**Background**

A small machine builder makes handling cells to order, each for a single customer. A group of these customers processes long, thin-walled steel tubes that are closed to a point at one end. Two people now carry them by hand, and dents are common. The builder needs a three-axis gantry with a gripper, working over a transfer table, to lift the tubes from the table and carry them to the next process.

**Goals**

- Tubes: 220 mm outside diameter, 2.8 m long, 3 mm wall. Payload 50 kg. No dents or scratches.
- Travel of the gripped tube: at least 4 m along the line, 1.2 m across and 0.8 m in height.
- Speed: 0.8 m/s along and across, 0.4 m/s in height.
- Return to a taught place within 0.5 mm either way.
- The table holds one waiting tube. Its powered shuttle takes a 10 kg box of fittings 3 m along the table in 20 s.
- A power failure must drop neither the tube nor the vertical axis.

**Constraints**

- Everything that moves stays within a bay of 9 by 3.5 m with 4 m of clear height, on a flat concrete floor.
- Mass up to 2,600 kg, without the control cabinet.
- Supply: 400 V three-phase, 8 kW. There is no compressed air.
- Dry hall, two shifts a day.
- The customer provides an interlocked fence, whose door switch must stop the machine. Emergency stop to ISO 13850.
- Twelve machines a year, at a middle price: cost matters, but not above reliability.
- The maker saws, welds, mills, turns and paints, and buys in laser cutting, folding, grinding, gear cutting, castings, mouldings, extrusions and standard drive parts.

## Design

**What a 2.8 m tube asks of the machine**

The tube weighs little but is long and easily dented, so the gripper is long and outweighs it. I estimate 215 kg for the vertical ram with its gripper, 84 kg for the carriage and 320 kg for the bridge. With 50 kg of payload, the vertical drive lifts 265 kg (2.6 kN), the cross drive moves 349 kg and the long drive about 670 kg.

The payload hangs 480 mm to one side of the ram, and the ram 281 mm ahead of the bridge's centre. Together that is 761 mm, well outside the bridge's guide blocks at ±215 mm. The rear blocks can therefore be pulled upward, so I use profile rails, whose blocks hold in both directions.

**A frame that the gripper passes under**

Four posts carry two beams, joined at their ends by ties. A frame that encloses the whole sweep of the gripper would be about 8 m long. I keep the posts 5.5 m apart and let the gripper pass under the ties instead. The gripper's spine clears them by 22 mm at the upper limit. The upright claw motor doesn't, which costs some reach at the right-hand end. Arms of the beams' own tube, 492 mm long, are therefore welded to the beams' right ends and carry that tie 500 mm further out. The beams themselves stay alike. One fault is left: from full speed the ram runs on 25 mm past its upper switch, so the spine could strike a tie by 3 mm. That switch's cam must be lengthened by about 10 mm before release.

The ram is one piece. At its upper buffer the lifting eye stands 3.58 m above the floor. A telescopic ram would be lower, but it needs a second set of guides, and 4 m of height makes it unnecessary.

**Beams sized by sag**

With the carriage at its cross limit, 78% of its load goes to one beam: 0.78 x 349 + 160 = 432 kg, or 4.2 kN. A 200 x 200 x 8 tube (I about 3.6 x 10^7 mm4) on a 5.5 m span sags FL³/48EI = 1.9 mm, at only 16 MPa. A 150 x 150 x 8 tube would sag 5.0 mm. The sag repeats, so heights are taught place by place.

The bridge uses the same tube. Over 2.4 m it sags 0.13 mm under the loaded carriage. One cross rail lies on top and one low on the side, about 260 mm apart in height, and that distance resists the overhanging ram.

**Racks on all three axes**

A 40 mm ball screw, 35 mm at its root, 4.5 m long and fixed at both ends, whirls at about 480 rpm. For 0.8 m/s at a lead of 40 mm it would need 1,200 rpm. A belt grows softer with length. A rack does neither, so each axis has a module 3 helical rack and a pinion that runs 200 mm a turn.

- Long axis: two 1 kW motors with 10:1 reducers give 2 x 3.18 x 10 x 0.92 / 0.0318 = 1,840 N, or 2.7 m/s² before friction and rotor inertia. With a single drive, drag at the far rail would push the front and rear pairs of blocks sideways with 2,320/430 = 5.4 times its force, so each end is driven.
- Cross axis: 750 W and 10:1 give 690 N, or 2.0 m/s².
- Vertical axis: 2 kW and 20:1 give 3,680 N against 2.6 kN of weight. The 15 N m brake holds 15 x 20 / 0.0318 = 9.4 kN. At three times rated torque the reducer sees 350 N m, against its peak rating of 520.

A jack screw moves each reducer's plate toward its rack to set the backlash.

The carriage plate is 25 mm aluminium, 27 kg before drilling, where steel would weigh 78 kg. It joins the top plate on two dowels 456 mm apart. One stands in a round hole and the other in a slot, so an error in their distance doesn't stop assembly.

**Holding a thin tube**

Air cylinders would need a supply that the hall lacks. A servo motor with a self-locking 60:1 worm reducer turns one claw shaft, and gears turn the other the opposite way. Without power the worm and the motor's brake keep the grip.

Rollers on the claws press the tube up into rubber-lined vees in the gear housings. They act on an arm of 75 mm, so 70 N m gives 70 / 0.075 x 0.92 = 860 N upward, where 0.92 allows for the force's slant and for friction. Of that, 490 N carries the payload and the rest clamps. Six pairs of claws share it at about 72 N a roller; two pairs would press with 215 N each on a 3 mm wall.

The shafts are ground C45, 25 mm thick, with the claws cross-pinned. Both are drilled in one jig, which times claws and gears.

**Table and shuttle**

The table's frame is welded from 60 mm square tube and its bed from 50 mm, both with 2 mm walls. Walls of 3 and 2.5 mm would add 100 kg and take the machine past 2,600 kg. Three padded cradles hold the waiting tube. The shuttle is slow enough for a ball screw: 0.2 m/s needs 300 rpm, and this 4 m screw, held in bearing units at both ends, whirls at about 600.

**Twelve a year: weld first, machine afterwards**

Castings would need patterns that twelve machines a year don't repay. The structure is S235 tube, flat bar and laser-cut plate. Welding distorts it, so precision sits on pads and joint plates that are milled after welding. The pads for rails and racks are also stress-relieved, ground and tapped. Stress relief is neither the maker's own work nor among the services it buys, so a furnace shop has to be found. Dowel pins in the gantry's pads form the edge against which the rails are pushed; the second vertical rail is set parallel to the first. Under the gripper's head, the seats of all bearing housings are milled in one plane: 5 mm pads, and a thicker tab where the last hanger sits under the spine. Claws are laser-cut from 20 mm aluminium, then reamed.

**Cables, stops and grease**

Power leads are 8 mm thick, and 9 mm for the vertical motor. The long and cross chains bend at 75 mm and the vertical one, which carries no 9 mm lead, at 63 mm, so no chain bends a lead tighter than 7.5 diameters. Dividers separate power from signals.

At full speed the bridge brings ½ x 670 x 1² = 335 J, before its rotors, to two buffers. With the carriage at one side, 432 kg of that lie there and bring 216 J to one buffer, slightly too much for the 200 J size that the cross axis has. The four long-axis buffers are therefore of the 300 J size that catches the sinking ram; they are 25 mm longer and leave 105 mm of run-out behind the nearer switch. The limit switches act before them, and the rest is to be tested. Two stop buttons and the fence's door switch act on the safety relay in the cabinet. For two-shift work a lubricator feeds the four long-axis blocks; the other points are greased by hand.

**Assembly and service**

The ties are milled to length and set the distance between the rails, so they are tightened before the posts. The frame is then levelled on sixteen screws, anchored and grouted. Rails, bridge and carriage follow, and the gripper comes complete from the bench. For work on the vertical drive, a 16 mm pin locks the ram at steps of 150 mm. Under 2.6 kN its shear stress is 13 MPa. Bending governs: the ram's wall bears on the pin 11.5 mm beyond its guide, which gives 2,600 x 11.5 / 402 = 74 MPa, under a third of even mild steel's 235.

**Check against the brief**

- Payload 50 kg: met by the drive and clamping forces. Freedom from dents: to be tested.
- Travel along, 4 m: met, 4.5 m between limit switches with the ram low and the tube beside the bed, and 4.1 m in the top 190 mm of lift, where a right-hand zone keeps the claw motor off the tie. Without the beams' arms the tie would leave 3.6 m there.
- Travel across, 1.2 m: 1.34 m between switches with the tube lifted clear of the empty cradles; missed lower down and in the right-hand zone, where the bed stands in the way.
- Travel in height, 0.8 m: 0.9 m beside the bed, at the far end of the cross travel; missed over the table, and in the right-hand zone, with 0.71 m. The bed can't be moved out of the way cheaply, so I ask the buyer: is full width above it and full height beside it enough? If not, a bed that clears the way has to be worked out.
- Speed: met, 1.0 and 0.5 m/s at 3,000 rpm.
- Repeatability 0.5 mm: to be tested.
- Shuttle: met, 3.4 m of travel, and 3 m takes 15 s plus starting and stopping.
- Power failure: held by brake and worm; to be proved on each machine.
- Bay: met, about 7.9 by 3.0 m swept, with a tube in the gripper. Height: met, under 3.65 m with the buffer compressed.
- Mass: about 2,570 kg by estimate, 2,540 kg of it in parts and 30 kg in cables, welds and paint. That leaves only 30 kg; to be weighed.
- Supply: motors total 6.25 kW rated; peak draw to be measured.
- Emergency stop: to be validated with the customer's fence.
- Two-shift life: to be tested.
- Price: not costed; the parts list has to be priced before release.

Weak spots still open: racks and rails have no covers, so they rely on the blocks' seals and a clean hall. The brief promises only a dry one, so I ask the buyer about dust; if there is any, covers must be added. Beside the table, at the end of the cross travel, the closed claws pass the bed by only 30 mm, so they mustn't open at that height. The controller has to prevent it, which is still to be programmed and tried out.

The model that follows has the fixed bed, and so lacks the full width low down and the full height over the table. I won't release it for building until the buyer has answered on the bed and on dust.

design.py (build123d, millimetres) builds the pieces and their assembly, and ends with product, the parts list, where each made piece names the folder of its shop programs. Its other words: bodies: what moves as one, the first standing still; joins: how the copies of a body hold; joints: a tree, each at 0 in the pose drawn; stops: copies that meet at the end of a range; couples: gears, screws, belts and cables; cables: drawn only; order: each copy with the way it comes from, and how far; show: about six seconds of the product at work; stands: false if it is held, hung or bolted down; mounted: what a wall, door or bench holds; yearly: how many are made in a year; spec: the ratings, loads, sizes and flows of such a product; drives: what moves each axis; tools: tool points with their payload. Part 1 of 5:

FILE: design.py
"""Three-axis rack-driven gantry with a long claw gripper, over a transfer table."""

from math import acos, atan, atan2, cos, degrees, pi, radians, sin, tan

from build123d import *


X, Y, Z = Vector(1, 0, 0), Vector(0, 1, 0), Vector(0, 0, 1)
BOTH = (-1, 1)
ON_BASE = (Align.CENTER, Align.CENTER, Align.MIN)
HANGING = (Align.CENTER, Align.CENTER, Align.MAX)


def grid(a, b, x=0, y=0):
    """Four points on a rectangle a x b about (x, y)."""
    return [(x + i * a / 2, y + j * b / 2) for i in BOTH for j in BOTH]


def row(length, pitch, y=0):
    """As many points at this pitch as a bar of this length takes, centred on it."""
    count = int((length - 30) // pitch) + 1
    return [((k - (count - 1) / 2) * pitch, y) for k in range(count)]


def polar(radius, angle, x=0, y=0):
    return (x + radius * cos(radians(angle)), y + radius * sin(radians(angle)))


def bolt_circle(diameter, x=0, y=0):
    return [polar(diameter / 2, 45 + 90 * k, x, y) for k in range(4)]


# ---------------------------------------------------------------- standard parts
PITCH = {4: 0.7, 5: 0.8, 6: 1, 8: 1.25, 10: 1.5, 12: 1.75, 16: 2, 20: 2.5}
FINE_PITCH = {12: 1, 24: 2}
CLEAR = {4: 4.5, 5: 5.5, 6: 6.6, 8: 9, 10: 11, 12: 13.5, 16: 17.5, 20: 22}
HEAD_D = {4: 7, 5: 8.5, 6: 10, 8: 13, 10: 16, 12: 18, 16: 24}  # ISO 4762
HEX_KEY = {4: 3, 5: 4, 6: 5, 8: 6, 10: 8, 12: 10, 16: 14}
COUNTERBORE = {6: 11, 8: 15, 10: 18}
LEAD_IN = 0.5
RUN = 0.05  # running clearance inside bought units
DOWEL_TIGHT, DOWEL_FREE = {6: 5.97, 8: 7.97, 10: 9.97}, {8: 8.03, 10: 10.03}  # reamers for the m6 dowels
DATUM_PIN, DATUM_PIN_PITCH = (6, 16), 480  # a row of them, reamed in line after welding, is the edge that a rail is pushed against

# ISO 12090-1 profile rails with flanged ball blocks, sizes 30 and 25
GUIDE_30 = dict(w=28, h=26, pitch=80, screw=8, seat=14, high=42, wide=90, long=98, body=70, flange=16, holes=(52, 72), tap=10)
GUIDE_25 = dict(w=23, h=22, pitch=60, screw=6, seat=13, high=36, wide=70, long=84, body=58, flange=14, holes=(45, 57), tap=8)

# Helical racks and pinions, module 3, DIN 867 profile, 200 mm a turn
MODULE, PRESSURE_ANGLE, BACKLASH = 3, 20, 0.1
RACK, RACK_PITCH, RACK_HOLE_PITCH, RACK_HOLE_Y, RACK_SEAT = 29, 10, 125, 9, 20
RACK_DOWEL_L = 40  # two to a metre
PINION_TEETH = 20
PINION_R = PINION_TEETH * RACK_PITCH / (2 * pi)
HELIX = acos(MODULE * pi / RACK_PITCH)
FLANK = atan(tan(radians(PRESSURE_ANGLE)) / cos(HELIX))
MESH = RACK - MODULE + PINION_R  # from a rack's back to its pinion's axis
STAND_OFF = 61  # from a rack's seat to its reducer's face
PINION_HUB, PINION_FROM, PINION_TO = 10, 30, 59  # measured from the reducer's face
END_WASHER_T = 3

# Servo flanges: 80 mm (pilot 70, bolt circle 90, shaft 19) and 130 mm (pilot 110, bolt circle 145, shaft 22)
FLANGE_80 = dict(side=80, pilot=70, circle=90, screw=6, shaft=19, out=35, plate=10, rotor=42, key=None)
FLANGE_130 = dict(side=130, pilot=110, circle=145, screw=8, shaft=22, out=55, plate=13, rotor=72, key=(6, 40))  # DIN 6885, as the ram hangs on it
X_MOTOR = dict(FLANGE_80, long=150, brake=0, torque=3.18)  # 1 kW
Y_MOTOR = dict(FLANGE_80, long=130, brake=0, torque=2.39)  # 750 W; the shuttle has the same
Z_MOTOR = dict(FLANGE_130, long=200, brake=55, torque=6.37)  # 2 kW
CLAW_MOTOR = dict(FLANGE_80, long=115, brake=35, torque=2.39)  # 750 W
ENCODER_L, PLUG_D, PLUG_H, PLUG_BACK = 35, 22, 25, 18
# Planetary reducers: a round, tapped face for X and the shuttle; for Y and Z a square, tapped flange behind a long pilot (nose)
X_REDUCER = dict(d=90, long=130, flange=None, nose=0, pilot=68, circle=80, screw=6, shaft=22, collar=35, hub=44, washer=30, out=46, key=(6, 28), centre=8,
                 ratio=10, motor=FLANGE_80)
Y_REDUCER = dict(X_REDUCER, d=80, flange=(90, 10), nose=20, pilot=80, circle=100)
Z_REDUCER = dict(d=115, long=195, flange=(115, 15), nose=20, pilot=110, circle=130, screw=8, shaft=32, collar=45, hub=54, washer=40, out=55, key=(10, 40), centre=10,
                 ratio=20, motor=FLANGE_130)
# Each reducer's plate is moved toward its rack by a jack screw until the backlash is right, and then screwed tight
JACK_BLOCK, JACK_BLOCK_SCREWS, JACK_GAP, JACK_L = (60, 24, 16), [(-20, 0), (20, 0)], 24, 50
SLIDE_HOLE, SLIDE_WASHER, NOSE_PLAY = 12, (10.5, 20, 2), 4
WORM_CENTRES, WORM_W, WORM_HALF, WORM_TOP, WORM_CIRCLE, WORM_RATIO = 50, 86, 60, 110, 85, 60  # size 050, bought in its own case, which stands out beside the second gearbox
WORM_PIN_X, WORM_PILOT = WORM_W / 2 + 12, 70
CLAMP_L, CLAMP_SEAT = 24, 4  # the slit hubs that grip the motors' shafts

BUMPER_D, BUMPER_L = 40, 30  # the ram's cap and the shuttle
BUFFER_D, BUFFER_L = 50, 50  # Y and the rising ram
DOWN_BUFFER_L = 75  # the sinking ram brings its weight too; X has the same, as most of its load can lie at one side
STRIKER, STRIKER_SCREWS = (60, 60, 12), [(-15, 0), (15, 0)]  # meets a buffer over its whole face
SENSOR_L, SENSOR_GAP, SENSOR_HOLE = 70, 2, 12.5  # IEC 60947-5-2 barrel, M12 x 1; its two nuts set the gap
BOX, BOX_SCREWS, BOX_ENTRY = (130, 120, 60), [(-75, 0), (75, 0)], (72, 10)
MAIN_BOX, MAIN_BOX_SCREWS, MAIN_BOX_ASIDE = (360, 160, 90), [(-195, 0), (195, 0)], -40  # behind its post
HUB_BOX, HUB_SCREWS, HUB_SOCKETS = (75, 150, 28), [(0, -45), (0, 45)], [13 * k for k in range(-2, 3)]
CABLE_HOLE, RAM_HOLE, HAND_HOLE = 60, 40, 90
CLAMP_HOLES = grid(130, 60)  # hold a wide plate while it is milled

# ---------------------------------------------------------------- frame
POST_X, POST_Y = 2750, 1250
FRAME_TUBE = (200, 200, 8)
HALF = FRAME_TUBE[0] / 2
FOOT, ANCHORS, ANCHOR_H = (340, 340, 20), grid(280, 280), 55
FOOT_JACKS, FOOT_JACK_L = [polar(135, 90 * k) for k in range(4)], 30  # they raise a foot by up to 10, and the gap is grouted
GUSSET, GUSSET_AT = (60, 230, 12), 70
POST_CAP, BEAM_SEAT, CAP_SCREWS = (410, 220, 18), (410, 220, 23), grid(330, 120)
BEAM_L, BEAM_ARM_L, BEAM_TOP = 5900, 492, 1740  # the arms lengthen the beams' right ends
BEAM_Z = BEAM_TOP - HALF
SEAT_Z = BEAM_Z - HALF - BEAM_SEAT[2]
POST_TOP = SEAT_Z - POST_CAP[2]
POST_L = POST_TOP - FOOT[2]
POST_Z = FOOT[2] + POST_L / 2
END_CAP = (190, 190, 8)
TIE_TUBE, TIE_X, TIE_Z = (100, 120, 5), (-2875, 3375), 1645
TIE_FLANGE, TIE_SCREWS = (140, 190, 13), grid(90, 158)
TIE_L = 2 * (POST_Y - HALF - 2 * TIE_FLANGE[2])
LIFT_HOLE, VENTS = (2705, 25), [(-2710 + 1265 * k, 62) for k in range(4)]
BOX_Z, CABLE_IN_X, BEAM_HAND_HOLES = 950, 2260, [(-2440, 0), (2440, 0)]
STOP_ANGLE, STOP_W, STOP_RIB, STOP_RIB_AT, STOP_H = (80, 10), 50, (62, 62, 8), 17, 55
STOP_PAD, X_STOP_PAD_X, TRACK_STOP_PAD_X = (210, 60, 10), 2755, 2145

# ---------------------------------------------------------------- X axis and bridge
PAD_T = 12
X_RAIL_L, X_RAIL_Y, X_PAD_W = 5560, 1200, 50
X_RACK_L, X_RACK_Z, X_RACK_PAD_W, X_RACK_PAD_Z = 5500, BEAM_TOP - RACK, 40, 1712
X_RACK_Y = POST_Y - HALF - PAD_T
X_HALF_TRAVEL, BRIDGE_X = 2425, -445
X_STOP_Y = 1275
X_SENSORS, X_SENSOR_Z = (-2400, -600, 2400), 1570  # limit, origin, limit; they look up at the far drive plate
SENSOR_ARM, SENSOR_ARM_LEG, SENSOR_ARM_HOLE = (85, 40, 4), 60, (22, 0)
ZONE_ARM_AT, X_ZONE_CAM = (-50, -1090), (1885, 2410)  # the zone begins 130 before the claw motor can meet the right tie
SHOE, SHOE_Y, X_BLOCK_AT = (520, 200, 20), 1245, 215
SHOE_SCREWS = [point for i in BOTH for point in grid(*GUIDE_30["holes"], i * X_BLOCK_AT, SHOE_Y - X_RAIL_Y)]
SHOE_Z = BEAM_TOP + PAD_T + GUIDE_30["high"]
SHOE_TOP = SHOE_Z + SHOE[2]
BRIDGE_L, BRIDGE_Z = 2540, SHOE_TOP + HALF
BRIDGE_RIB, BRIDGE_RIB_Y = (110, 180, 12), 1262
X_DRIVE_X, X_DRIVE_Y, X_DRIVE_Z = -160, X_RACK_Y - STAND_OFF, X_RACK_Z + MESH  # behind the bridge
KEEL_TUBE, KEEL_CAP = (200, 100, 5), (192, 92, 15)
KEEL_L, KEEL_Z = 2 * (X_DRIVE_Y - KEEL_CAP[2]), SHOE_TOP - KEEL_TUBE[1] / 2
ZONE_Z = SHOE_TOP - KEEL_TUBE[1] - SENSOR_ARM[0] + SENSOR_ARM_HOLE[0]
DRIVE_PLATE, DRIVE_PLATE_END, DRIVE_SCREWS = (290, 86, 20), 50, (110, 30)
X_JACK = (X_DRIVE_Y + DRIVE_PLATE[2] / 2, X_DRIVE_Z + DRIVE_PLATE[1] / 2)
CAP_WINDOW, CAP_WINDOW_Z = (100, 35, 8), 1860  # width, height, corner
BRIDGE_CABLE_Z, Y_CABLE_OUT, BRIDGE_HAND_HOLES = 1880, (-950, 1955), [(-1160, 1935), (900, 1935)]
X_CABLE_OUT_Y = X_DRIVE_Y - X_REDUCER["long"] - X_MOTOR["long"]
OILER, OILER_FOOT, OILER_AT, OILER_SCREWS = (230, 70, 50), 25, (-150, -1310), [(12, -20), (12, 20)]

# ---------------------------------------------------------------- Y axis and carriage (x from the bridge's centre, y from the ram's)
Y_HALF_TRAVEL, CARRIAGE_Y = 800, -45
TOP_RAIL_L, TOP_RAIL_X, TOP_PAD_W = 2320, -10, 45
SIDE_RAIL_L, SIDE_RAIL_Z, SIDE_PAD_W, SIDE_PAD_Z = 2200, 1765, 100, 1795
Y_RACK_L, Y_RACK_Z = 2125, 1803
Y_STOP_Z, Y_BLOCK_AT = 1940, 220
Y_DRIVE = (235, Y_RACK_Z + MESH)
Y_SLIDE, Y_SLIDE_SCREWS, Y_JACK_Y = (146, 110, Y_REDUCER["nose"]), grid(120, 76), 250
Y_SLIDE_TOP = Y_DRIVE[1] + Y_SLIDE[1] / 2
Y_SENSORS = [(-205, 1955), (160, 1982), (205, 1955)]  # limit, origin, limit
Y_OVERRUN = 130  # from a limit's trip to its buffer; loaded, the carriage stops from full speed in 90
Y_CAM, Y_HOME_CAM, Y_LIMIT_CAM = (12, 20), (700, 1100), (Y_HALF_TRAVEL - Y_OVERRUN + Y_SENSORS[2][0], 1100)
CARRIAGE, CARRIAGE_Z, CARRIAGE_CORNER = (620, 645, 25), 1700, 65
PLATE_BACK = HALF + PAD_T + GUIDE_25["high"]
PLATE_FRONT = PLATE_BACK + CARRIAGE[2]
SADDLE, SADDLE_Z = (CARRIAGE[0], 225, 25), BRIDGE_Z + HALF + PAD_T + GUIDE_25["high"]
SADDLE_TOP = SADDLE_Z + SADDLE[2]
SADDLE_SCREWS, SADDLE_DOWELS = (-280, -175, 175, 280), (-228, 228)
DOWEL_SLOT = (10, 8.05)  # width +-0.02; the near dowel places the saddle, the far one stands in this slot and only levels it
BRACE, BRACE_Y, BRACE_SCREWS = (120, 120, 15), 140, (40, 75)
PLATE_CABLE_HOLES, PLATE_CABLE_D = [(-195, 2125), (195, 2125)], 40

# ---------------------------------------------------------------- Z axis and ram
Z_UP, Z_DOWN = 185, 815  # to the buffers, which have room for their stroke beyond
RAM_TUBE, RAM_L, RAM_Z = (200, 120, 5), 1840, 1485
RAM_MID, RAM_SIDE, RAM_FACE = RAM_Z + RAM_L / 2, RAM_TUBE[0] / 2, RAM_TUBE[1] / 2
RAM_X = PLATE_FRONT + GUIDE_25["high"] + PAD_T + RAM_FACE
RAM_HOLES, RAM_CABLE_IN = (1540, 1830, 2130, 2955, 3255), (12, 2450)
RAM_CAP, RAM_CAP_X = (170, 200, 12), -25
Z_RAIL_L, Z_RAIL_Y, Z_RAIL_MID = 1780, 75, 2390
Z_RACK_L, Z_RACK_Y, Z_RACK_MID = 1250, -38, 2500
Z_PAD_W, Z_WIDE_PAD_W, Z_WIDE_PAD_Y = 30, 70, -53
Z_BLOCKS = (1750, 2300)
Z_DRIVE = (Z_RACK_Y + MESH, 2195)
Z_SLIDE, Z_SLIDE_SCREWS, Z_JACK_Z = (200, 178, Z_REDUCER["nose"]), grid(170, 100), 2180  # it stands on the saddle
Z_STOP, Z_STOP_Y, Z_STOPS, Z_STOP_SCREWS = (95, 50, 60), -140, (1810, 2310), grid(26, 30)
RAM_STOP, RAM_STOP_X = (65, BUFFER_D, 40), -35
Z_SENSOR_BLOCK, Z_SENSOR_Y, Z_SENSOR_Z, Z_SENSOR_AT = (100, 130, 15), -120, 1990, 50
Z_CAM, Z_LIMIT_TRACK, Z_HOME_TRACK = (16, 5), -42, -19
Z_SENSOR_LOW, Z_SENSOR_HIGH = (Z_SENSOR_Z + j * Z_SENSOR_AT for j in BOTH)
Z_SENSORS = [(x, z) for x in (Z_LIMIT_TRACK, Z_HOME_TRACK) for z in (Z_SENSOR_LOW, Z_SENSOR_HIGH)]  # upper limit, lower limit, height, origin
# The lifts at which they trip. Loaded, the ram stops from full speed in 25. Up to the upper limit the spine passes under the ties,
# and up to the height sensor's trip the claw motor does.
Z_UPPER_TRIP, Z_LOWER_TRIP, Z_HEIGHT_TRIP = 160, -740, -30
Z_SHORT_CAM = (1720, Z_SENSOR_LOW - Z_UPPER_TRIP)
Z_LONG_CAM = (Z_SENSOR_HIGH - Z_LOWER_TRIP, 3140)
Z_HOME_CAM = (1730, Z_SENSOR_LOW - Z_HEIGHT_TRIP)
LOCK_BLOCK, LOCK_AT, LOCK_X, LOCK_SCREWS = (100, 70, 35), (RAM_SIDE + 4, 2020), 75, [(0, -20), (0, 20)]  # behind the ram
LOCK_THREAD, LOCK_PIN_D, LOCK_STROKE, LOCK_REACH, LOCK_HOLE = 24, 16, 20, 30, 18
LOCK_LIFTS = range(-600, Z_UPPER_TRIP, 150)  # where the ram can be pinned
LOCK_LUG, LOCK_LUG_AT, LOCK_LUG_SCREWS = (205, 60, 6), (-52, 2865), (0, 70)
TOOL_FLANGE = 220  # eight M12 and two 10 mm dowels
RAM_FOOT_T, TOOL_FLANGE_T = 20, 15
TOOL_SCREWS, TOOL_DOWELS = grid(180, 160) + grid(60, 160), [(-90, 0), (90, 0)]
TOOL_Z = RAM_Z - RAM_FOOT_T

# ---------------------------------------------------------------- gripper (x and y from the ram's centre)
HEAD, HEAD_Z = (2000, 220, 8), 1335
HEAD_TOP = HEAD_Z + HEAD[2]
SPINE_TUBE, SPINE_L = (60, 60, 3), 2800
RIB_REACH, RIB_TOE, RIB_T, RIB_Y = 880, 8, 5, 55
RIB_H = TOOL_Z - TOOL_FLANGE_T - HEAD_TOP
RIB_SLOPE = degrees(atan2(RIB_H - RIB_TOE, RIB_REACH - TOOL_FLANGE / 2))
RIB_COVER = (350, 2 * RIB_Y, 3)
FLANGE_STRUT, FLANGE_STRUTS = (30, 8), grid(180, 204)
SHAFT_D, SHAFT_L, SHAFT_X, SHAFT_Z = 25, 2500, 500, HEAD_Z - WORM_HALF
HEAD_PAD_T = 5  # pads under the head, milled in one plane after welding, carry every bearing housing
HOUSING_TOP = WORM_HALF - HEAD_PAD_T
GEAR_TEETH, GEAR_FACE, GEAR_STEP, GEAR_L, GEAR_HUB, GEAR_PIN, GEAR_BACKLASH = 30, 25, 2, 45, 44, 36, 0.15
SHAFT_Y = MODULE * GEAR_TEETH / 2
BEARING = (25, 32, 47, 12)  # 6005: bore, inner ring, outside, width
BEARING_SEAT = 46.99  # K7
SHAFT_GROUND, SHAFT_RELIEVED = 24.98, 24.8  # g6 at its seats, where the bearings are bonded on; between them the paint stays under that size
PIN_D, PIN_L, SLEEVE_BORE = 6, 40, 26
WORK_R, WORK_L, WORK_NOSE, WORK_WALL = 110, 2800, 200, 3
GRIP_DROP = 175  # from the shafts down to the axis of the gripped work
CLAWS = (-720, -310, 130, 455, 1220, 1680)
CLAW_T, CLAW_BOSS, CLAW_EYE, CLAW_IN, CLAW_OUT = 20, 22, 11, 120, 155
# The rollers bear almost under the work, on an arm of 75 about the shafts: the rated 70 N m lifts 860 N, which carries
# 50 kg and presses it into the vees with the rest
CLAW_BITE, ROLLER_D, ROLLER_W, ROLLER_GAP, ROLLER_AXLE, ROLLER_STUD = 260, 30, 12, 1, 10, (8, 16)
ROLLER_AT = polar(WORK_R + ROLLER_D / 2, CLAW_BITE, SHAFT_Y, -GRIP_DROP)
CLAW_OPEN, CLAW_STROKE, CLAW_SQUEEZE = 30, 70, 1.5  # degrees from touching the work: as drawn, wide open, and beyond
GRIP_PAD = (30, 20, 3)
GRIP_R = WORK_R + GRIP_PAD[2]
VEE = 30  # slope of the vees that the work lies in
VEE_DEPTH = GRIP_R / cos(radians(VEE))
GEARBOXES, GEARBOX_IN = (-590, 700), 100
CHEEK_HALF, CHEEK_UP, CHEEK_DOWN, CHEEK_T, CHEEK_CREST = 144, 35, 90, 20, (100, HOUSING_TOP)
GEARBOX_BAR, GEARBOX_BAR_Y, GEARBOX_BAR_SCREWS = (GEARBOX_IN, 50, 50), 125, (-12, 12)
GEARBOX_BAR_Z = CHEEK_UP - GEARBOX_BAR[2] / 2
GEARBOX_COVER, COVER_SCREWS = (GEARBOX_IN + 2 * CHEEK_T, 72, 6), (GEARBOX_IN + CHEEK_T, 44)
COVER_Z = GEARBOX_COVER[1] / 2 - CHEEK_DOWN
GEAR_GUARD, GUARD_SLEEVE = (GEARBOX_IN - 4, 2 * CHEEK_HALF - 4, 3), (6.4, 15, 35)
GUARD_Z, GUARD_SCREWS = CHEEK_UP - GEARBOX_BAR[2] - GUARD_SLEEVE[2] - GEAR_GUARD[2], [(0, j * GEARBOX_BAR_Y) for j in BOTH]
SPACER, SPACER_Y, SPACER_SCREW_X, SPACER_SCREW_Y = (90, 50, HOUSING_TOP - CHEEK_UP), GEARBOX_BAR_Y, 13, 115
WORM_X = 937
HANGER, HANGER_SCREW_Y, BUSH_SEAT = (200, 100, 20), 85, 32
BUSH = (25.05, 32.05, HANGER[2])  # E7 inside once it is pressed in, s7 outside
HANGERS, WORM_HANGER_X = (175, 1730), WORM_X - WORM_W / 2 - HANGER[2] / 2
HOUSING_DOWEL_Y, HOUSING_DOWEL_L, HOUSING_DOWEL_IN = 68, 24, 13  # lines each cheek and hanger up under the head
SPINE_TAB, HANGER_PAD = (60, 200, HEAD[2] + HEAD_PAD_T), (HANGER[2], HANGER[0], HEAD_PAD_T)
GEARBOX_PAD, HEAD_EAR = (GEARBOX_IN + 2 * CHEEK_T, 2 * CHEEK_CREST[0]), (2 * SPACER_SCREW_X + 34, 2 * SPACER_SCREW_Y + 28)

# ---------------------------------------------------------------- table
TABLE_TUBE, TABLE_L, TABLE_X, TABLE_TOP, TABLE_LOW = (60, 60, 2), 4750, 20, 650, 100
TUBE = TABLE_TUBE[0]
FRONT_Y, TRACK_Y, MIDDLE_Y, BACK_Y = -980, -775, -345, 210
TABLE_W = BACK_Y - FRONT_Y + TUBE
TABLE_END = (TABLE_L - TUBE) / 2
LOW_Z, HIGH_Z = TABLE_LOW + TUBE / 2, TABLE_TOP - TUBE / 2
LEGS = [TABLE_X + x for x in (-TABLE_END, -1910, 0, 1910, TABLE_END)]
MIDDLE_LEGS = (-1450, 70, 950, 1450)
RUNNER_HOLES = [-1885 + 830 * k for k in range(4)]
PROPS, PROP_Y, PROP_D, PROP_WALL, PROP_FOOT = (-1600, 870), 120, 40, 3, (90, 90, 8)
END_POST_X = 1420
FRONT_CROSS = [TABLE_X + x for x in (-1300, 0, 1300)]
SHORT_CROSS = [LEGS[1], -630, *FRONT_CROSS]
TRACK_CROSS = (-2230, -1230, -300, 800, 1810, 2100)
BACK_CROSS_LOW = (*PROPS, TABLE_X)
BACK_CROSS_HIGH = (*BACK_CROSS_LOW, FRONT_CROSS[0], END_POST_X, LEGS[3])
CORNER_PLATE, LEVELLER_AT, CASTOR_R, CASTOR_H, CASTOR_TRAIL = (170, 170, 12), 70, 30, 84, 18
SLAT_TUBE, SLAT_L, SLAT_X, SLATS = (60, 30, 2), 2500, -60, (-245, -160, -75, 10)
STAND_TUBE, STAND_BAR_GAP, DECK_END_L, STAND_Y, STAND_POSTS = (50, 50, 2), 10, 330, -115, (-125, 125)
STANDS = [-1030 + 278 * k for k in range(8)]
STAND_TAB = (90, 90, 5)
STAND_Z = TABLE_TOP + SLAT_TUBE[1] + STAND_TAB[2]
BED_TUBE, BED_L, BED_X, BED_TOP, BED_NEAR, BED_FAR = (50, 50, 2), 2580, 490, 980, -265, 485
BED_ARMS = [BED_X + x for x in (-1265, -690, -560, 560, 690, 1265)]
BEARER_L, BEARER_X, BEARER_Z = 2850, 355, BED_TOP - 1.5 * BED_TUBE[1]
STAND_POST_L = BEARER_Z - BED_TUBE[1] / 2 - STAND_Z
END_POST_L = BEARER_Z - BED_TUBE[1] / 2 - TABLE_TOP
WORK_AT = (-1200, 400, 1160)
CRADLE_W, CRADLE_T, CRADLE_ARMS = 160, 20, (0, 2, 3)

# ---------------------------------------------------------------- shuttle
TRACK_L, TRACK_X, TRACK_PAD = 4060, 30, (40, 10)
TRACK_Z = TABLE_TOP + TRACK_PAD[1]
TRACK_STOP = TRACK_L / 2 + 30
SHUTTLE_X, SHUTTLE_Y, SHUTTLE_BLOCK_AT = -1695, (TRACK_Y + MIDDLE_Y) / 2, 220
SHUTTLE_BLOCKS = grid(2 * SHUTTLE_BLOCK_AT, MIDDLE_Y - TRACK_Y)
RISER = (100, 80, 65)  # longer than its block, so that the bumper never meets the end seal
DECK, DECK_Z = (600, 520, 10), TRACK_Z + GUIDE_25["high"] + RISER[2]
DECK_TOP = DECK_Z + DECK[2]
BIN, BIN_Y, BIN_BACK_H, BIN_SIDE_H, BIN_SCREWS = (610, 700, 8), -80, 130, 55, grid(540, 200)
BIN_WASHER = (6.4, 18, 1.6)  # ISO 7093
BIN_SENSOR, SHUTTLE_SENSORS, TABLE_BOX_AT = (-50, 25), (-2010, -1900, 2045), (-1170, BACK_Y - TUBE / 2, 165)
BALL_SCREW_D, BALL_SCREW_LEAD, BALL_SCREW_FROM, BALL_SCREW_TO, JOURNAL_D = 40, 40, -2140, 1850, 30
JOURNAL_FIT = 0.02  # m5 in the bearings
SUPPORT, SUPPORT_H, SUPPORT_SHOULDER, SUPPORT_SCREWS = (45, 128, 89), 51, 78, grid(23, 102)  # BK30 bearing unit
SUPPORTS = (BALL_SCREW_FROM - SUPPORT[0] / 2, BALL_SCREW_TO + SUPPORT[0] / 2)
BALL_SCREW_Z = TRACK_Z + SUPPORT_H
NUT_X, NUT_SCREWS = -100, grid(50, 76)
COUPLING, COUPLING_X = (55, 78), 1960
MOTOR_BRACKET, MOTOR_BRACKET_X, MOTOR_BRACKET_SCREWS = (130, 96, 20), 2015, (-52, 52)
DRIVE_BASE, DRIVE_BASE_X, TAIL_BASE, TAIL_BASE_X = (330, 170, TRACK_PAD[1]), 1955, (120, 170, TRACK_PAD[1]), -2190

# ---------------------------------------------------------------- cable chains and trays
CHAIN_H, CHAIN_LINK, CHAIN_TAB, CHAIN_END, DIVIDER_T = 35, 50, (30, 3), (90, 10), 2
CHAIN_SCREW_AT = {"fixed": 15, "moving": 45}  # beyond the last link
# fixed, moving: the two straight runs from the loop's centre; inside: the end, if any, whose seat lies within the loop;
# divider: where the wall between power and signal leads stands
X_CHAIN = dict(w=136, r=75, fixed=3700, moving=1015, inside=None, divider=0)
Y_CHAIN = dict(w=90, r=75, fixed=1510, moving=535, inside=None, divider=6)
Z_CHAIN = dict(w=66, r=63, fixed=645, moving=115, inside="fixed", divider=-7)  # its long run is fixed to the ram
TABLE_CHAIN = dict(w=86, r=63, fixed=1950, moving=170, inside="moving", divider=None)
X_LOOP = (-1590, -1445, SHOE_TOP - CHAIN_END[1] - CHAIN_H / 2 - X_CHAIN["r"])
Y_LOOP = (-270, 820, SADDLE_TOP - CHAIN_END[1] - CHAIN_H / 2 - Y_CHAIN["r"])  # on the bridge
Z_LOOP = (PLATE_FRONT + 12 + CHAIN_H / 2 + Z_CHAIN["r"], -260, 1720)  # on the carriage
SHELF_T = 5
TABLE_LOOP = (-2270, -905, TABLE_TOP + SHELF_T + CHAIN_H / 2 + TABLE_CHAIN["r"])
TRAY_T, TRAY_R, TRAY_EDGE = 2, 2, 14
TRAY_SLOT, TRAY_SLOT_PITCH, TRAY_SLOT_Y = (60, 10), 100, 15
X_TRAY, X_ARM_AT = (1400, 175, 45), 350  # trays are folded in lengths that the brake takes, two arms under each
X_TRAYS = [-2245 + X_TRAY[0] * k for k in range(3)]
X_SHELF, X_SHELF_X, SHELF_ARMS = (900, 146, SHELF_T), 1710, (1340, 2040)
Y_TRAY, Y_ARM_AT = (BRIDGE_L / 2, 130, 45), 360
DUCT, DUCT_Y, DUCT_Z, DUCT_HANGERS, DUCT_HANGER = (1660, 130, 25), 1240, 1475, [(-500, 0), (500, 0)], (70, 30)
TABLE_SHELF, TABLE_SHELF_X = (2010, 86, SHELF_T), -1275
ARM_ANGLE, ARM_PAD, X_ARM_L, Y_ARM_L = (40, 5), (60, 60, 5), 180, 230
X_FLOOR = X_LOOP[2] - X_CHAIN["r"] - CHAIN_H / 2
Y_FLOOR = Y_LOOP[2] - Y_CHAIN["r"] - CHAIN_H / 2
X_TOW, X_TOW_AT, X_TOW_SCREWS = (280, 170, 6), (-10, -1440), [(-60, -1325), (60, -1325)]
Y_TOW, Y_TOW_AT, Y_TOW_SCREWS = (310, 44, 6), (-165, 285), [(-60, 285), (-25, 285)]
Z_ARM_T, Z_ANCHOR_T, Z_ANCHOR_LEG = 12, 4, 85
Z_ANCHOR_Z = Z_LOOP[2] + Z_CHAIN["moving"] + CHAIN_SCREW_AT["moving"]
Z_ANCHOR = (Z_LOOP[0] + Z_CHAIN["r"] + CHAIN_H / 2 + CHAIN_END[1] + Z_ANCHOR_T - PLATE_BACK, 50, Z_ANCHOR_T)
Z_ANCHOR_SCREWS = [(CARRIAGE[2] / 2, -14), (CARRIAGE[2] / 2, 14)]
DECK_TOW_AT = (TABLE_LOOP[0] + TABLE_CHAIN["moving"] + CHAIN_SCREW_AT["moving"] - SHUTTLE_X, TABLE_LOOP[1] - SHUTTLE_Y)


def chain_screws(chain, end, x=0, y=0):
    """The two screws of a chain's end, along and across it, for a loop centred at (x, y)."""
    return [(x + chain[end] + CHAIN_SCREW_AT[end], y + j * (chain["w"] / 2 - 15)) for j in BOTH]


def shifted(points, x=0, y=0):
    return [(a + x, b + y) for a, b in points]


def at(x=0, y=0, z=0, up=Z, along=None):
    """A place: where a piece's origin lies, and where its Z (up) and X (along) point."""
    if along is None:
        along = Y if abs(up.X) > 0.9 else X
    return Plane((x, y, z), x_dir=along, z_dir=up).location


# ================================================================ features that many pieces share
def tube_radius(wall):
    """Outside corner of a cold-formed hollow section, EN 10219."""
    return wall * (2 if wall <= 6 else 2.5)


def tube(section, length):
    """Rectangular tube along X, centred."""
    w, h, wall = section
    with BuildSketch(Plane.YZ) as outline:
        RectangleRounded(w, h, tube_radius(wall))
        RectangleRounded(w - 2 * wall, h - 2 * wall, tube_radius(wall) - wall, mode=Mode.SUBTRACT)
    extrude(outline.sketch, amount=length / 2, both=True)


def plate(size, corner=3, x=0, y=0):
    """Plate with rounded corners, lying on z = 0."""
    with BuildSketch() as outline:
        with Locations((x, y)):
            RectangleRounded(size[0], size[1], corner)
    extrude(outline.sketch, amount=size[2])


def profile(points, thickness):
    """Plate of any outline, lying on z = 0."""
    with BuildSketch() as outline:
        Polygon(*points, align=None)
    extrude(outline.sketch, amount=thickness, dir=Z)


def web(size, toe=10, snipe=0):
    """Triangular web with blunt toes; the snipe clears the weld in its corner."""
    a, b, thickness = size
    corner = [(0, snipe), (snipe, 0)] if snipe else [(0, 0)]
    profile([*corner, (a, 0), (a, toe), (toe, b), (0, b)], thickness)


def turned(steps, place=Location(), mode=Mode.ADD):
    """Round steps (diameter, from, to) along Z."""
    for diameter, start, end in steps:
        with Locations(place * Pos(0, 0, start)):
            Cylinder(diameter / 2, end - start, align=ON_BASE, mode=mode)


def holes(diameter, points, face=Location(), depth=None):
    with Locations(*[face * Pos(*point) for point in points]):
        Hole(diameter / 2, depth)


def counterbores(size, points, face):
    with Locations(*[face * Pos(*point) for point in points]):
        CounterBoreHole(CLEAR[size] / 2, COUNTERBORE[size] / 2, size + 1)


def seat(diameter, points, top, depth=None):
    """H7 bore with a lead-in, entered from the face `top`."""
    holes(diameter, points, top, depth)
    with Locations(*[top * Pos(*point) for point in points]):
        Cone(diameter / 2, diameter / 2 + LEAD_IN, LEAD_IN, align=HANGING, mode=Mode.SUBTRACT)


def channel(size):
    """Sheet folded to a U along X, its underside on z = 0."""
    length, w, h = size
    with BuildSketch(Plane.YZ) as outline:
        with Locations((0, h)):
            RectangleRounded(w, 2 * h, TRAY_R + TRAY_T)
            RectangleRounded(w - 2 * TRAY_T, 2 * (h - TRAY_T), TRAY_R, mode=Mode.SUBTRACT)
        Rectangle(w, 2 * h, mode=Mode.INTERSECT)
    extrude(outline.sketch, amount=length / 2, both=True)


def angle_bar(section, length):
    """Equal angle from x = 0, its heel on the X axis."""
    leg, wall = section
    Box(length, leg, wall, align=Align.MIN)
    Box(length, wall, leg, align=Align.MIN)


def bent_bracket(size, leg):
    """Strip that runs from x = 0 and is bent up at its far end, at a radius of one thickness."""
    length, w, t = size
    with BuildSketch(Plane.XZ) as outline:
        with Locations((0, leg)):
            RectangleRounded(2 * length, 2 * leg, 2 * t)
            RectangleRounded(2 * (length - t), 2 * (leg - t), t, mode=Mode.SUBTRACT)
        Rectangle(length, leg, align=Align.MIN, mode=Mode.INTERSECT)
    extrude(outline.sketch, amount=w / 2, both=True)


def gear_outline(teeth, pitch_r, flank, backlash):
    """Involute wheel with a tooth on +X."""
    base_r, tip_r, root_r = pitch_r * cos(flank), pitch_r + MODULE, pitch_r - 1.25 * MODULE

    def half_tooth(r):
        roll = acos(min(base_r / r, 1))
        return degrees(pi / (2 * teeth) - backlash / (2 * pitch_r) + tan(flank) - flank - tan(roll) + roll)

    radii = [base_r + (tip_r - base_r) * (k / 4) ** 1.5 for k in range(5)]
    step, foot = 360 / teeth, half_tooth(base_r)
    with BuildLine() as tooth:
        for side in BOTH:
            Line(polar(root_r, side * foot), polar(base_r, side * foot))
            Spline(*[polar(r, side * half_tooth(r)) for r in radii])
        ThreePointArc(*[polar(tip_r, side * half_tooth(tip_r)) for side in (-1, 0, 1)])
        ThreePointArc(*[polar(root_r, turn) for turn in (foot, step / 2, step - foot)])
    return Face(Wire([edge.rotate(Axis.Z, k * step) for k in range(teeth) for edge in tooth.edges()]))


def plain_tube(section, length):
    with BuildPart() as piece:
        tube(section, length)
    return piece.part


def plain_bar(length, section):
    with BuildPart() as piece:
        Box(length, *section, align=ON_BASE)
    return piece.part


def plain_plate(size, corner=3):
    with BuildPart() as piece:
        plate(size, corner)
    return piece.part


def rail_pad(length, width, thickness, guide):
    """Flat bar that is welded on, then ground and tapped for a rail."""
    with BuildPart() as piece:
        Box(length, width, thickness, align=ON_BASE)
        holes(guide["screw"], row(length, guide["pitch"]))
    return piece.part


def datum_pins(length, guide, y=0):
    """Along the +Y side of a rail whose middle lies at y."""
    return row(length, DATUM_PIN_PITCH, y + (guide["w"] + DATUM_PIN[0]) / 2)


def rail_holes(length, guide, y=0):
    holes(guide["screw"], row(length, guide["pitch"], y))
    holes(DOWEL_TIGHT[DATUM_PIN[0]], datum_pins(length, guide, y))


def rack_dowels(length, y):
    return shifted(row(length, RACK_HOLE_PITCH, y)[1:-1:4], RACK_HOLE_PITCH / 2)


def rack_holes(length, back, x=0):
    """In a pad, for a rack whose back lies at y = back."""
    holes(8, shifted(row(length, RACK_HOLE_PITCH, back + RACK_HOLE_Y), x))
    holes(DOWEL_TIGHT[8], shifted(rack_dowels(length, back + RACK_HOLE_Y), x))


def jack_block_screws(x, edge):
    """The screws of the jack block that stands over a plate's upper edge."""
    return shifted(JACK_BLOCK_SCREWS, x, edge + JACK_GAP + JACK_BLOCK[2] / 2)


# ================================================================ frame
def make_post():
    return plain_tube(FRAME_TUBE, POST_L)


def make_cable_post():
    with BuildPart() as piece:
        tube(FRAME_TUBE, POST_L)
        back = at(BOX_Z - POST_Z, 0, HALF)
        holes(CABLE_HOLE, [(0, 0)], back, 10)  # behind the terminal box or a stop box
        holes(6, BOX_SCREWS + shifted(MAIN_BOX_SCREWS, y=MAIN_BOX_ASIDE), back, 10)
    return piece.part


def make_foot_plate():
    with BuildPart() as piece:
        plate(FOOT, 15)
        holes(CLEAR[20], ANCHORS)
        holes(16, FOOT_JACKS)
        holes(30, [(0, 0)])  # vent
    return piece.part


def make_foot_gusset():
    with BuildPart() as piece:
        web(GUSSET, snipe=10)
    return piece.part


def make_post_cap():
    with BuildPart() as piece:
        plate(POST_CAP, 10)
        holes(CLEAR[16], CAP_SCREWS)
        holes(CLEAR[8], CLAMP_HOLES)
        holes(80, [(0, 0)])  # cable way
    return piece.part


def make_beam_seat():
    with BuildPart() as piece:
        plate(BEAM_SEAT, 10)
        holes(16, CAP_SCREWS)
        holes(CLEAR[8], CLAMP_HOLES)
        holes(80, [(0, 0)])  # cable way
    return piece.part


def make_beam():
    with BuildPart() as piece:
        tube(FRAME_TUBE, BEAM_L)
        outside = at(y=-HALF, up=-Y)
        holes(RAM_HOLE, [LIFT_HOLE], outside, 10)
        holes(24, VENTS, outside, 10)
        holes(CABLE_HOLE, [(CABLE_IN_X, X_FLOOR + CHAIN_H / 2 - BEAM_Z)], outside, 10)
        holes(CABLE_HOLE, [(i * POST_X, 0) for i in BOTH], at(z=-HALF, up=-Z), 10)  # into the posts
        holes(HAND_HOLE, BEAM_HAND_HOLES, at(z=-HALF, up=-Z), 10)  # where the cables turn
        holes(8, row(X_RAIL_L, GUIDE_30["pitch"], POST_Y - X_RAIL_Y), at(z=HALF), 10)  # the pads' threads run on through the wall
        holes(8, row(X_RACK_L, RACK_HOLE_PITCH, X_RACK_Z + RACK_HOLE_Y - BEAM_Z), at(y=HALF, up=-Y), 10)
    return piece.part


def make_beam_arm():
    with BuildPart() as piece:
        tube(FRAME_TUBE, BEAM_ARM_L)
        holes(24, [(0, 0)], at(z=-HALF, up=-Z), 10)  # vent
    return piece.part


def make_end_cap():
    return plain_plate(END_CAP, 15)


def make_tie():
    return plain_tube(TIE_TUBE, TIE_L)


def make_tie_flange():
    with BuildPart() as piece:
        plate(TIE_FLANGE, 5)
        holes(CLEAR[10], TIE_SCREWS)
        holes(30, [(0, 0)])  # vent
    return piece.part


def make_tie_pad():
    with BuildPart() as piece:
        plate(TIE_FLANGE, 5)
        holes(10, TIE_SCREWS)
    return piece.part


def make_x_rail_pad():
    with BuildPart() as piece:
        Box(X_RAIL_L, X_PAD_W, PAD_T, align=ON_BASE)
        rail_holes(X_RAIL_L, GUIDE_30)
    return piece.part


def make_x_rack_pad():
    with BuildPart() as piece:
        Box(X_RACK_L, X_RACK_PAD_W, PAD_T, align=ON_BASE)
        rack_holes(X_RACK_L, X_RACK_Z - X_RACK_PAD_Z)
    return piece.part


def make_x_zone_cam():
    return plain_bar(X_ZONE_CAM[1] - X_ZONE_CAM[0], Y_CAM)


def make_stop_pad():
    return plain_bar(STOP_PAD[0], STOP_PAD[1:])


def make_end_stop():
    with BuildPart() as piece:
        angle_bar(STOP_ANGLE, STOP_W)
        holes(10, [(STOP_W / 2, STOP_H)], at(up=-Y), 12)
    return piece.part


def make_stop_rib():
    with BuildPart() as piece:
        web(STOP_RIB, snipe=8)
    return piece.part


def make_striker():
    with BuildPart() as piece:
        Box(*STRIKER, align=ON_BASE)
        counterbores(6, STRIKER_SCREWS, at(z=STRIKER[2]))
    return piece.part


def make_sensor_arm():
    with BuildPart() as piece:
        bent_bracket(SENSOR_ARM, SENSOR_ARM_LEG)
        holes(SENSOR_HOLE, [SENSOR_ARM_HOLE])
    return piece.part


# ================================================================ trays
def tray_arm(length, tray, centre):
    """Angle with its Y leg down and its Z leg under a tray whose middle lies at x = centre."""
    with BuildPart() as piece:
        angle_bar(ARM_ANGLE, length)
        holes(5, [(centre + j * (tray[1] / 2 - TRAY_EDGE), ARM_ANGLE[0] / 2) for j in BOTH], at(up=-Y), 8)
    return piece.part


def make_x_tray_arm():
    return tray_arm(X_ARM_L, X_TRAY, -X_LOOP[1] - POST_Y - HALF - ARM_PAD[2])


def make_y_tray_arm():
    return tray_arm(Y_ARM_L, Y_TRAY, -Y_LOOP[0] - HALF - ARM_PAD[2])


def make_arm_pad():
    return plain_plate(ARM_PAD, 5)


def make_shelf_arm():
    with BuildPart() as piece:
        angle_bar(ARM_ANGLE, X_SHELF[1])
    return piece.part


def tray_screws(tray, arm_at):
    return grid(2 * arm_at, tray[1] - 2 * TRAY_EDGE)


def tray_slots(tray):
    return [point for j in BOTH for point in row(tray[0] - TRAY_SLOT[0], TRAY_SLOT_PITCH, j * TRAY_SLOT_Y)]


def slotted_tray(tray):
    channel(tray)
    with BuildSketch() as slots:
        with Locations(*tray_slots(tray)):
            SlotOverall(*TRAY_SLOT)
    extrude(slots.sketch, amount=TRAY_T, mode=Mode.SUBTRACT)


def make_x_tray():
    with BuildPart() as piece:
        slotted_tray(X_TRAY)
        holes(CLEAR[5], tray_screws(X_TRAY, X_ARM_AT))
    return piece.part


def make_x_shelf():
    with BuildPart() as piece:
        plate(X_SHELF)
        holes(5, chain_screws(X_CHAIN, "fixed", X_LOOP[0] - X_SHELF_X))
    return piece.part


def make_y_tray():
    with BuildPart() as piece:
        slotted_tray(Y_TRAY)
        holes(CLEAR[5], tray_screws(Y_TRAY, Y_ARM_AT) + chain_screws(Y_CHAIN, "fixed", -Y_LOOP[1] - Y_TRAY[0] / 2))
    return piece.part


def make_duct():
    with BuildPart() as piece:
        channel(DUCT)
        holes(CLEAR[5], DUCT_HANGERS)
    return piece.part


def make_duct_hanger():
    with BuildPart() as piece:
        Box(*DUCT_HANGER, BEAM_Z - HALF - DUCT_Z - TRAY_T, align=ON_BASE)
        holes(5, [(0, 0)], depth=12)
    return piece.part


def make_x_tow_plate():
    with BuildPart() as piece:
        with BuildSketch():
            with Locations((X_TOW_AT[0], 0)):
                Rectangle(*X_TOW[:2])
            with Locations((0, X_TOW[1] / 2)):
                Rectangle(170, 100)  # tongue on the bridge's shoe
            with Locations((0, X_LOOP[1] - X_TOW_AT[1])):
                Rectangle(CAP_WINDOW[0] + 10, X_CHAIN["w"] - 8, mode=Mode.SUBTRACT)  # the cables rise through here
            fillet(vertices(), 5)
        extrude(amount=X_TOW[2])
        holes(CLEAR[6], shifted(X_TOW_SCREWS, y=-X_TOW_AT[1]))
        holes(CLEAR[5], chain_screws(X_CHAIN, "moving", X_LOOP[0] - BRIDGE_X, X_LOOP[1] - X_TOW_AT[1]))
    return piece.part


def make_y_tow_plate():
    with BuildPart() as piece:
        plate(Y_TOW)
        holes(CLEAR[6], shifted(Y_TOW_SCREWS, -Y_TOW_AT[0], -Y_TOW_AT[1]))
        holes(CLEAR[5], [(Y_LOOP[0] - Y_TOW_AT[0] + across, 0) for _, across in chain_screws(Y_CHAIN, "moving")])
    return piece.part


def make_z_tow_arm():
    """Cranked round the carriage's stops, which it passes as the ram moves."""
    end = Z_LOOP[0] - Z_CHAIN["r"] + CHAIN_H / 2 - RAM_X
    middle = Z_LOOP[1] + RAM_SIDE
    with BuildPart() as piece:
        profile([(0, 0), (0, -95), (end, middle + 35), (end, middle - 35), (end + 30, middle - 35), (end + 30, middle + 10), (30, -115), (30, 0)], Z_ARM_T)
        holes(5, [(across, 0) for _, across in chain_screws(Z_CHAIN, "moving")], at(end, middle, Z_ARM_T / 2, -X), 10)
    return piece.part


def make_z_chain_anchor():
    with BuildPart() as piece:
        bent_bracket(Z_ANCHOR, Z_ANCHOR_LEG)
        holes(CLEAR[6], Z_ANCHOR_SCREWS)
        leg = at(Z_ANCHOR[0], 0, Z_LOOP[1] + CARRIAGE[0] / 2 + Z_ANCHOR_T, X)
        holes(CLEAR[5], [(0, across) for _, across in chain_screws(Z_CHAIN, "moving")], leg, 8)
    return piece.part


# ================================================================ bridge
def make_bridge_tube():
    with BuildPart() as piece:
        tube(FRAME_TUBE, BRIDGE_L)
        outlets = [Y_CABLE_OUT, *[(j * X_CABLE_OUT_Y, BRIDGE_CABLE_Z) for j in BOTH]]
        back = at(0, HALF, -BRIDGE_Z, -Y)
        holes(CABLE_HOLE, outlets, back, 10)  # in the back wall
        holes(HAND_HOLE, BRIDGE_HAND_HOLES, back, 10)
        for j in BOTH:
            holes(6, jack_block_screws(j * X_JACK[0], X_JACK[1]), back, 10)
        holes(6, row(TOP_RAIL_L, GUIDE_25["pitch"], -TOP_RAIL_X), at(z=HALF), 10)
    return piece.part


def cap_window(start, end, wider=0, mode=Mode.ADD):
    w, h, corner = CAP_WINDOW
    with BuildSketch(Plane.XY.offset(start)) as outline:
        with Locations((0, CAP_WINDOW_Z - BRIDGE_Z)):
            RectangleRounded(w + wider, h + wider, corner + wider / 2)
    extrude(outline.sketch, amount=end - start, mode=mode)


def make_bridge_cap():
    with BuildPart() as piece:
        plate(END_CAP, 15)
        cap_window(0, END_CAP[2], mode=Mode.SUBTRACT)
    return piece.part


def make_keel():
    with BuildPart() as piece:
        tube(KEEL_TUBE, KEEL_L)
        holes(6, row(KEEL_L, GUIDE_25["pitch"], SIDE_RAIL_Z - KEEL_Z), at(y=-HALF, up=-Y), 8)
    return piece.part


def make_keel_cap():
    with BuildPart() as piece:
        plate(KEEL_CAP, 6)
        holes(10, grid(*DRIVE_SCREWS, y=X_DRIVE_Z - KEEL_Z))
        holes(30, [(0, 0)])  # vent
    return piece.part


def make_bridge_shoe():
    with BuildPart() as piece:
        plate(SHOE, 5)
        holes(CLEAR[10], SHOE_SCREWS)
        for i in BOTH:
            holes(6, STRIKER_SCREWS, at(i * SHOE[0] / 2, SHOE_Y - X_STOP_Y, SHOE[2] / 2, X * i), 15)
        holes(6, shifted(X_TOW_SCREWS + shifted(OILER_SCREWS, *OILER_AT), y=SHOE_Y))
    return piece.part


def make_bridge_rib():
    with BuildPart() as piece:
        web(BRIDGE_RIB)
    return piece.part


def make_top_pad():
    with BuildPart() as piece:
        Box(TOP_RAIL_L, TOP_PAD_W, PAD_T, align=ON_BASE)
        rail_holes(TOP_RAIL_L, GUIDE_25)
    return piece.part


def make_side_pad():
    with BuildPart() as piece:
        Box(SIDE_RAIL_L, SIDE_PAD_W, PAD_T, align=ON_BASE)
        rail_holes(SIDE_RAIL_L, GUIDE_25, SIDE_RAIL_Z - SIDE_PAD_Z)
        rack_holes(Y_RACK_L, Y_RACK_Z - SIDE_PAD_Z)  # these run out in the groove between bridge tube and keel
    return piece.part


def make_y_home_cam():
    return plain_bar(Y_HOME_CAM[1] - Y_HOME_CAM[0], Y_CAM)


def make_y_limit_cam():
    return plain_bar(Y_LIMIT_CAM[1] - Y_LIMIT_CAM[0], Y_CAM)

def make_drive_plate():
    """Carries an X reducer, whose height is jacked to a gauge on the shoe's milled sole. Turned over for the far side."""
    with BuildPart() as piece:
        plate(DRIVE_PLATE, 8, x=DRIVE_PLATE[0] / 2 - DRIVE_PLATE_END)
        seat(X_REDUCER["pilot"], [(0, 0)], at(z=DRIVE_PLATE[2]))
        holes(CLEAR[6], bolt_circle(X_REDUCER["circle"]))
        holes(CLEAR[10], grid(*DRIVE_SCREWS, -X_DRIVE_X))
    return piece.part


def make_jack_block():
    """Its screw runs along Z, and its wall lies at -Y."""
    with BuildPart() as piece:
        Box(*JACK_BLOCK)
        holes(8, [(0, 0)])
        holes(CLEAR[6], JACK_BLOCK_SCREWS, at(up=Y))
    return piece.part


# ================================================================ carriage
def make_carriage_plate():
    """X runs along the bridge, Y up from the lower edge, Z from the back to the front."""
    front = at(y=-CARRIAGE_Z, z=CARRIAGE[2])
    back = at(y=-CARRIAGE_Z, up=-Z)

    def from_back(points):
        return [(a, -b) for a, b in points]

    with BuildPart() as piece:
        with BuildSketch():
            Rectangle(*CARRIAGE[:2], align=(Align.CENTER, Align.MIN))
            chamfer(vertices().group_by(Axis.Y)[0], CARRIAGE_CORNER)  # clears the X racks
        extrude(amount=CARRIAGE[2])
        for j in BOTH:
            holes(CLEAR[8], grid(*GUIDE_25["holes"], j * Y_BLOCK_AT, SIDE_RAIL_Z), front)
            holes(CLEAR[6], [(j * BRACE_Y, SADDLE_TOP + up) for up in BRACE_SCREWS], front)
            holes(6, STRIKER_SCREWS, at(j * CARRIAGE[0] / 2, Y_STOP_Z - CARRIAGE_Z, CARRIAGE[2] / 2, X * j), 15)
            for z in Z_BLOCKS:
                holes(CLEAR[8], grid(*GUIDE_25["holes"][::-1], j * Z_RAIL_Y, z), front)
        for reducer, centre, screws_at in ((Y_REDUCER, Y_DRIVE, Y_SLIDE_SCREWS), (Z_REDUCER, Z_DRIVE, Z_SLIDE_SCREWS)):
            holes(reducer["pilot"] + NOSE_PLAY, [centre], front)
            holes(10, shifted(screws_at, *centre), front)
        holes(6, jack_block_screws(Y_JACK_Y, Y_SLIDE_TOP), front)
        holes(CLEAR[8], [(y, SADDLE_Z + SADDLE[2] / 2) for y in SADDLE_SCREWS], front)
        near_dowel, far_dowel = [(y, SADDLE_Z + SADDLE[2] / 2) for y in SADDLE_DOWELS]
        holes(DOWEL_FREE[8], [near_dowel], front)
        with BuildSketch(Plane(front)):
            with Locations(far_dowel):
                SlotOverall(*DOWEL_SLOT)
        extrude(amount=-CARRIAGE[2], mode=Mode.SUBTRACT)
        for z in Z_STOPS:
            counterbores(10, from_back(shifted(Z_STOP_SCREWS, Z_STOP_Y, z)), back)
        counterbores(10, from_back(shifted(LOCK_SCREWS, LOCK_AT[0] + LOCK_BLOCK[2] / 2, LOCK_AT[1])), back)
        holes(CLEAR[6], [(Z_SENSOR_Y - Z_SENSOR_BLOCK[2] / 2, z) for z in (Z_SENSOR_LOW, Z_SENSOR_HIGH)], front)
        holes(SENSOR_HOLE, Y_SENSORS, front)
        holes(PLATE_CABLE_D, PLATE_CABLE_HOLES, front)
        edge = at(-CARRIAGE[0] / 2, Z_ANCHOR_Z - CARRIAGE_Z, 0, -X, Z)
        holes(6, Z_ANCHOR_SCREWS, edge, 15)
    return piece.part


def make_saddle_plate():
    """X runs along the bridge, Y from the carriage plate backward."""
    with BuildPart() as piece:
        Box(*SADDLE, align=(Align.CENTER, Align.MIN, Align.MIN))
        for j in BOTH:
            holes(CLEAR[8], grid(*GUIDE_25["holes"], j * Y_BLOCK_AT, PLATE_BACK - TOP_RAIL_X))
            holes(CLEAR[6], [(j * BRACE_Y, back) for back in BRACE_SCREWS])
        holes(6, [(y, PLATE_BACK - x) for x, y in Y_TOW_SCREWS + shifted(HUB_SCREWS, TOP_RAIL_X)])
        edge = at(z=SADDLE[2] / 2, up=-Y)
        holes(8, [(y, 0) for y in SADDLE_SCREWS], edge, 20)
        holes(DOWEL_TIGHT[8], [(y, 0) for y in SADDLE_DOWELS], edge, 16)
    return piece.part


def make_saddle_brace():
    with BuildPart() as piece:
        web(BRACE, toe=20)
        holes(6, [(x, 0) for x in BRACE_SCREWS], at(z=BRACE[2] / 2, up=-Y), 14)
        holes(6, [(y, 0) for y in BRACE_SCREWS], at(z=BRACE[2] / 2, up=-X), 14)
        holes(8, [(JACK_BLOCK[1] / 2, Z_JACK_Z - SADDLE_TOP)])  # the far brace takes the Z slide's jack screw
    return piece.part


def slide_plate(size, reducer, screws_at, y=0):
    """The reducer's flange lies on top; its screws come from below, before the plate goes onto the carriage."""
    with BuildPart() as piece:
        plate(size, 5, y=y)
        seat(reducer["pilot"], [(0, 0)], at(z=size[2]))
        counterbores(reducer["screw"], bolt_circle(reducer["circle"]), at(up=-Z))
        holes(SLIDE_HOLE, screws_at)
    return piece.part


def make_y_slide():
    return slide_plate(Y_SLIDE, Y_REDUCER, Y_SLIDE_SCREWS)


def make_z_slide():
    return slide_plate(Z_SLIDE, Z_REDUCER, Z_SLIDE_SCREWS, SADDLE_TOP + Z_SLIDE[1] / 2 - Z_DRIVE[1])


def make_lock_block():
    with BuildPart() as piece:
        Box(*LOCK_BLOCK, align=(Align.MIN, Align.CENTER, Align.MIN))
        holes(LOCK_THREAD, [(LOCK_X, 0)])
        holes(10, LOCK_SCREWS, at(z=LOCK_BLOCK[2] / 2, up=-X, along=Z), 22)
    return piece.part


def make_z_stop():
    with BuildPart() as piece:
        Box(*Z_STOP, align=(Align.MIN, Align.CENTER, Align.CENTER))
        holes(10, Z_STOP_SCREWS, at(up=-X), 22)
    return piece.part
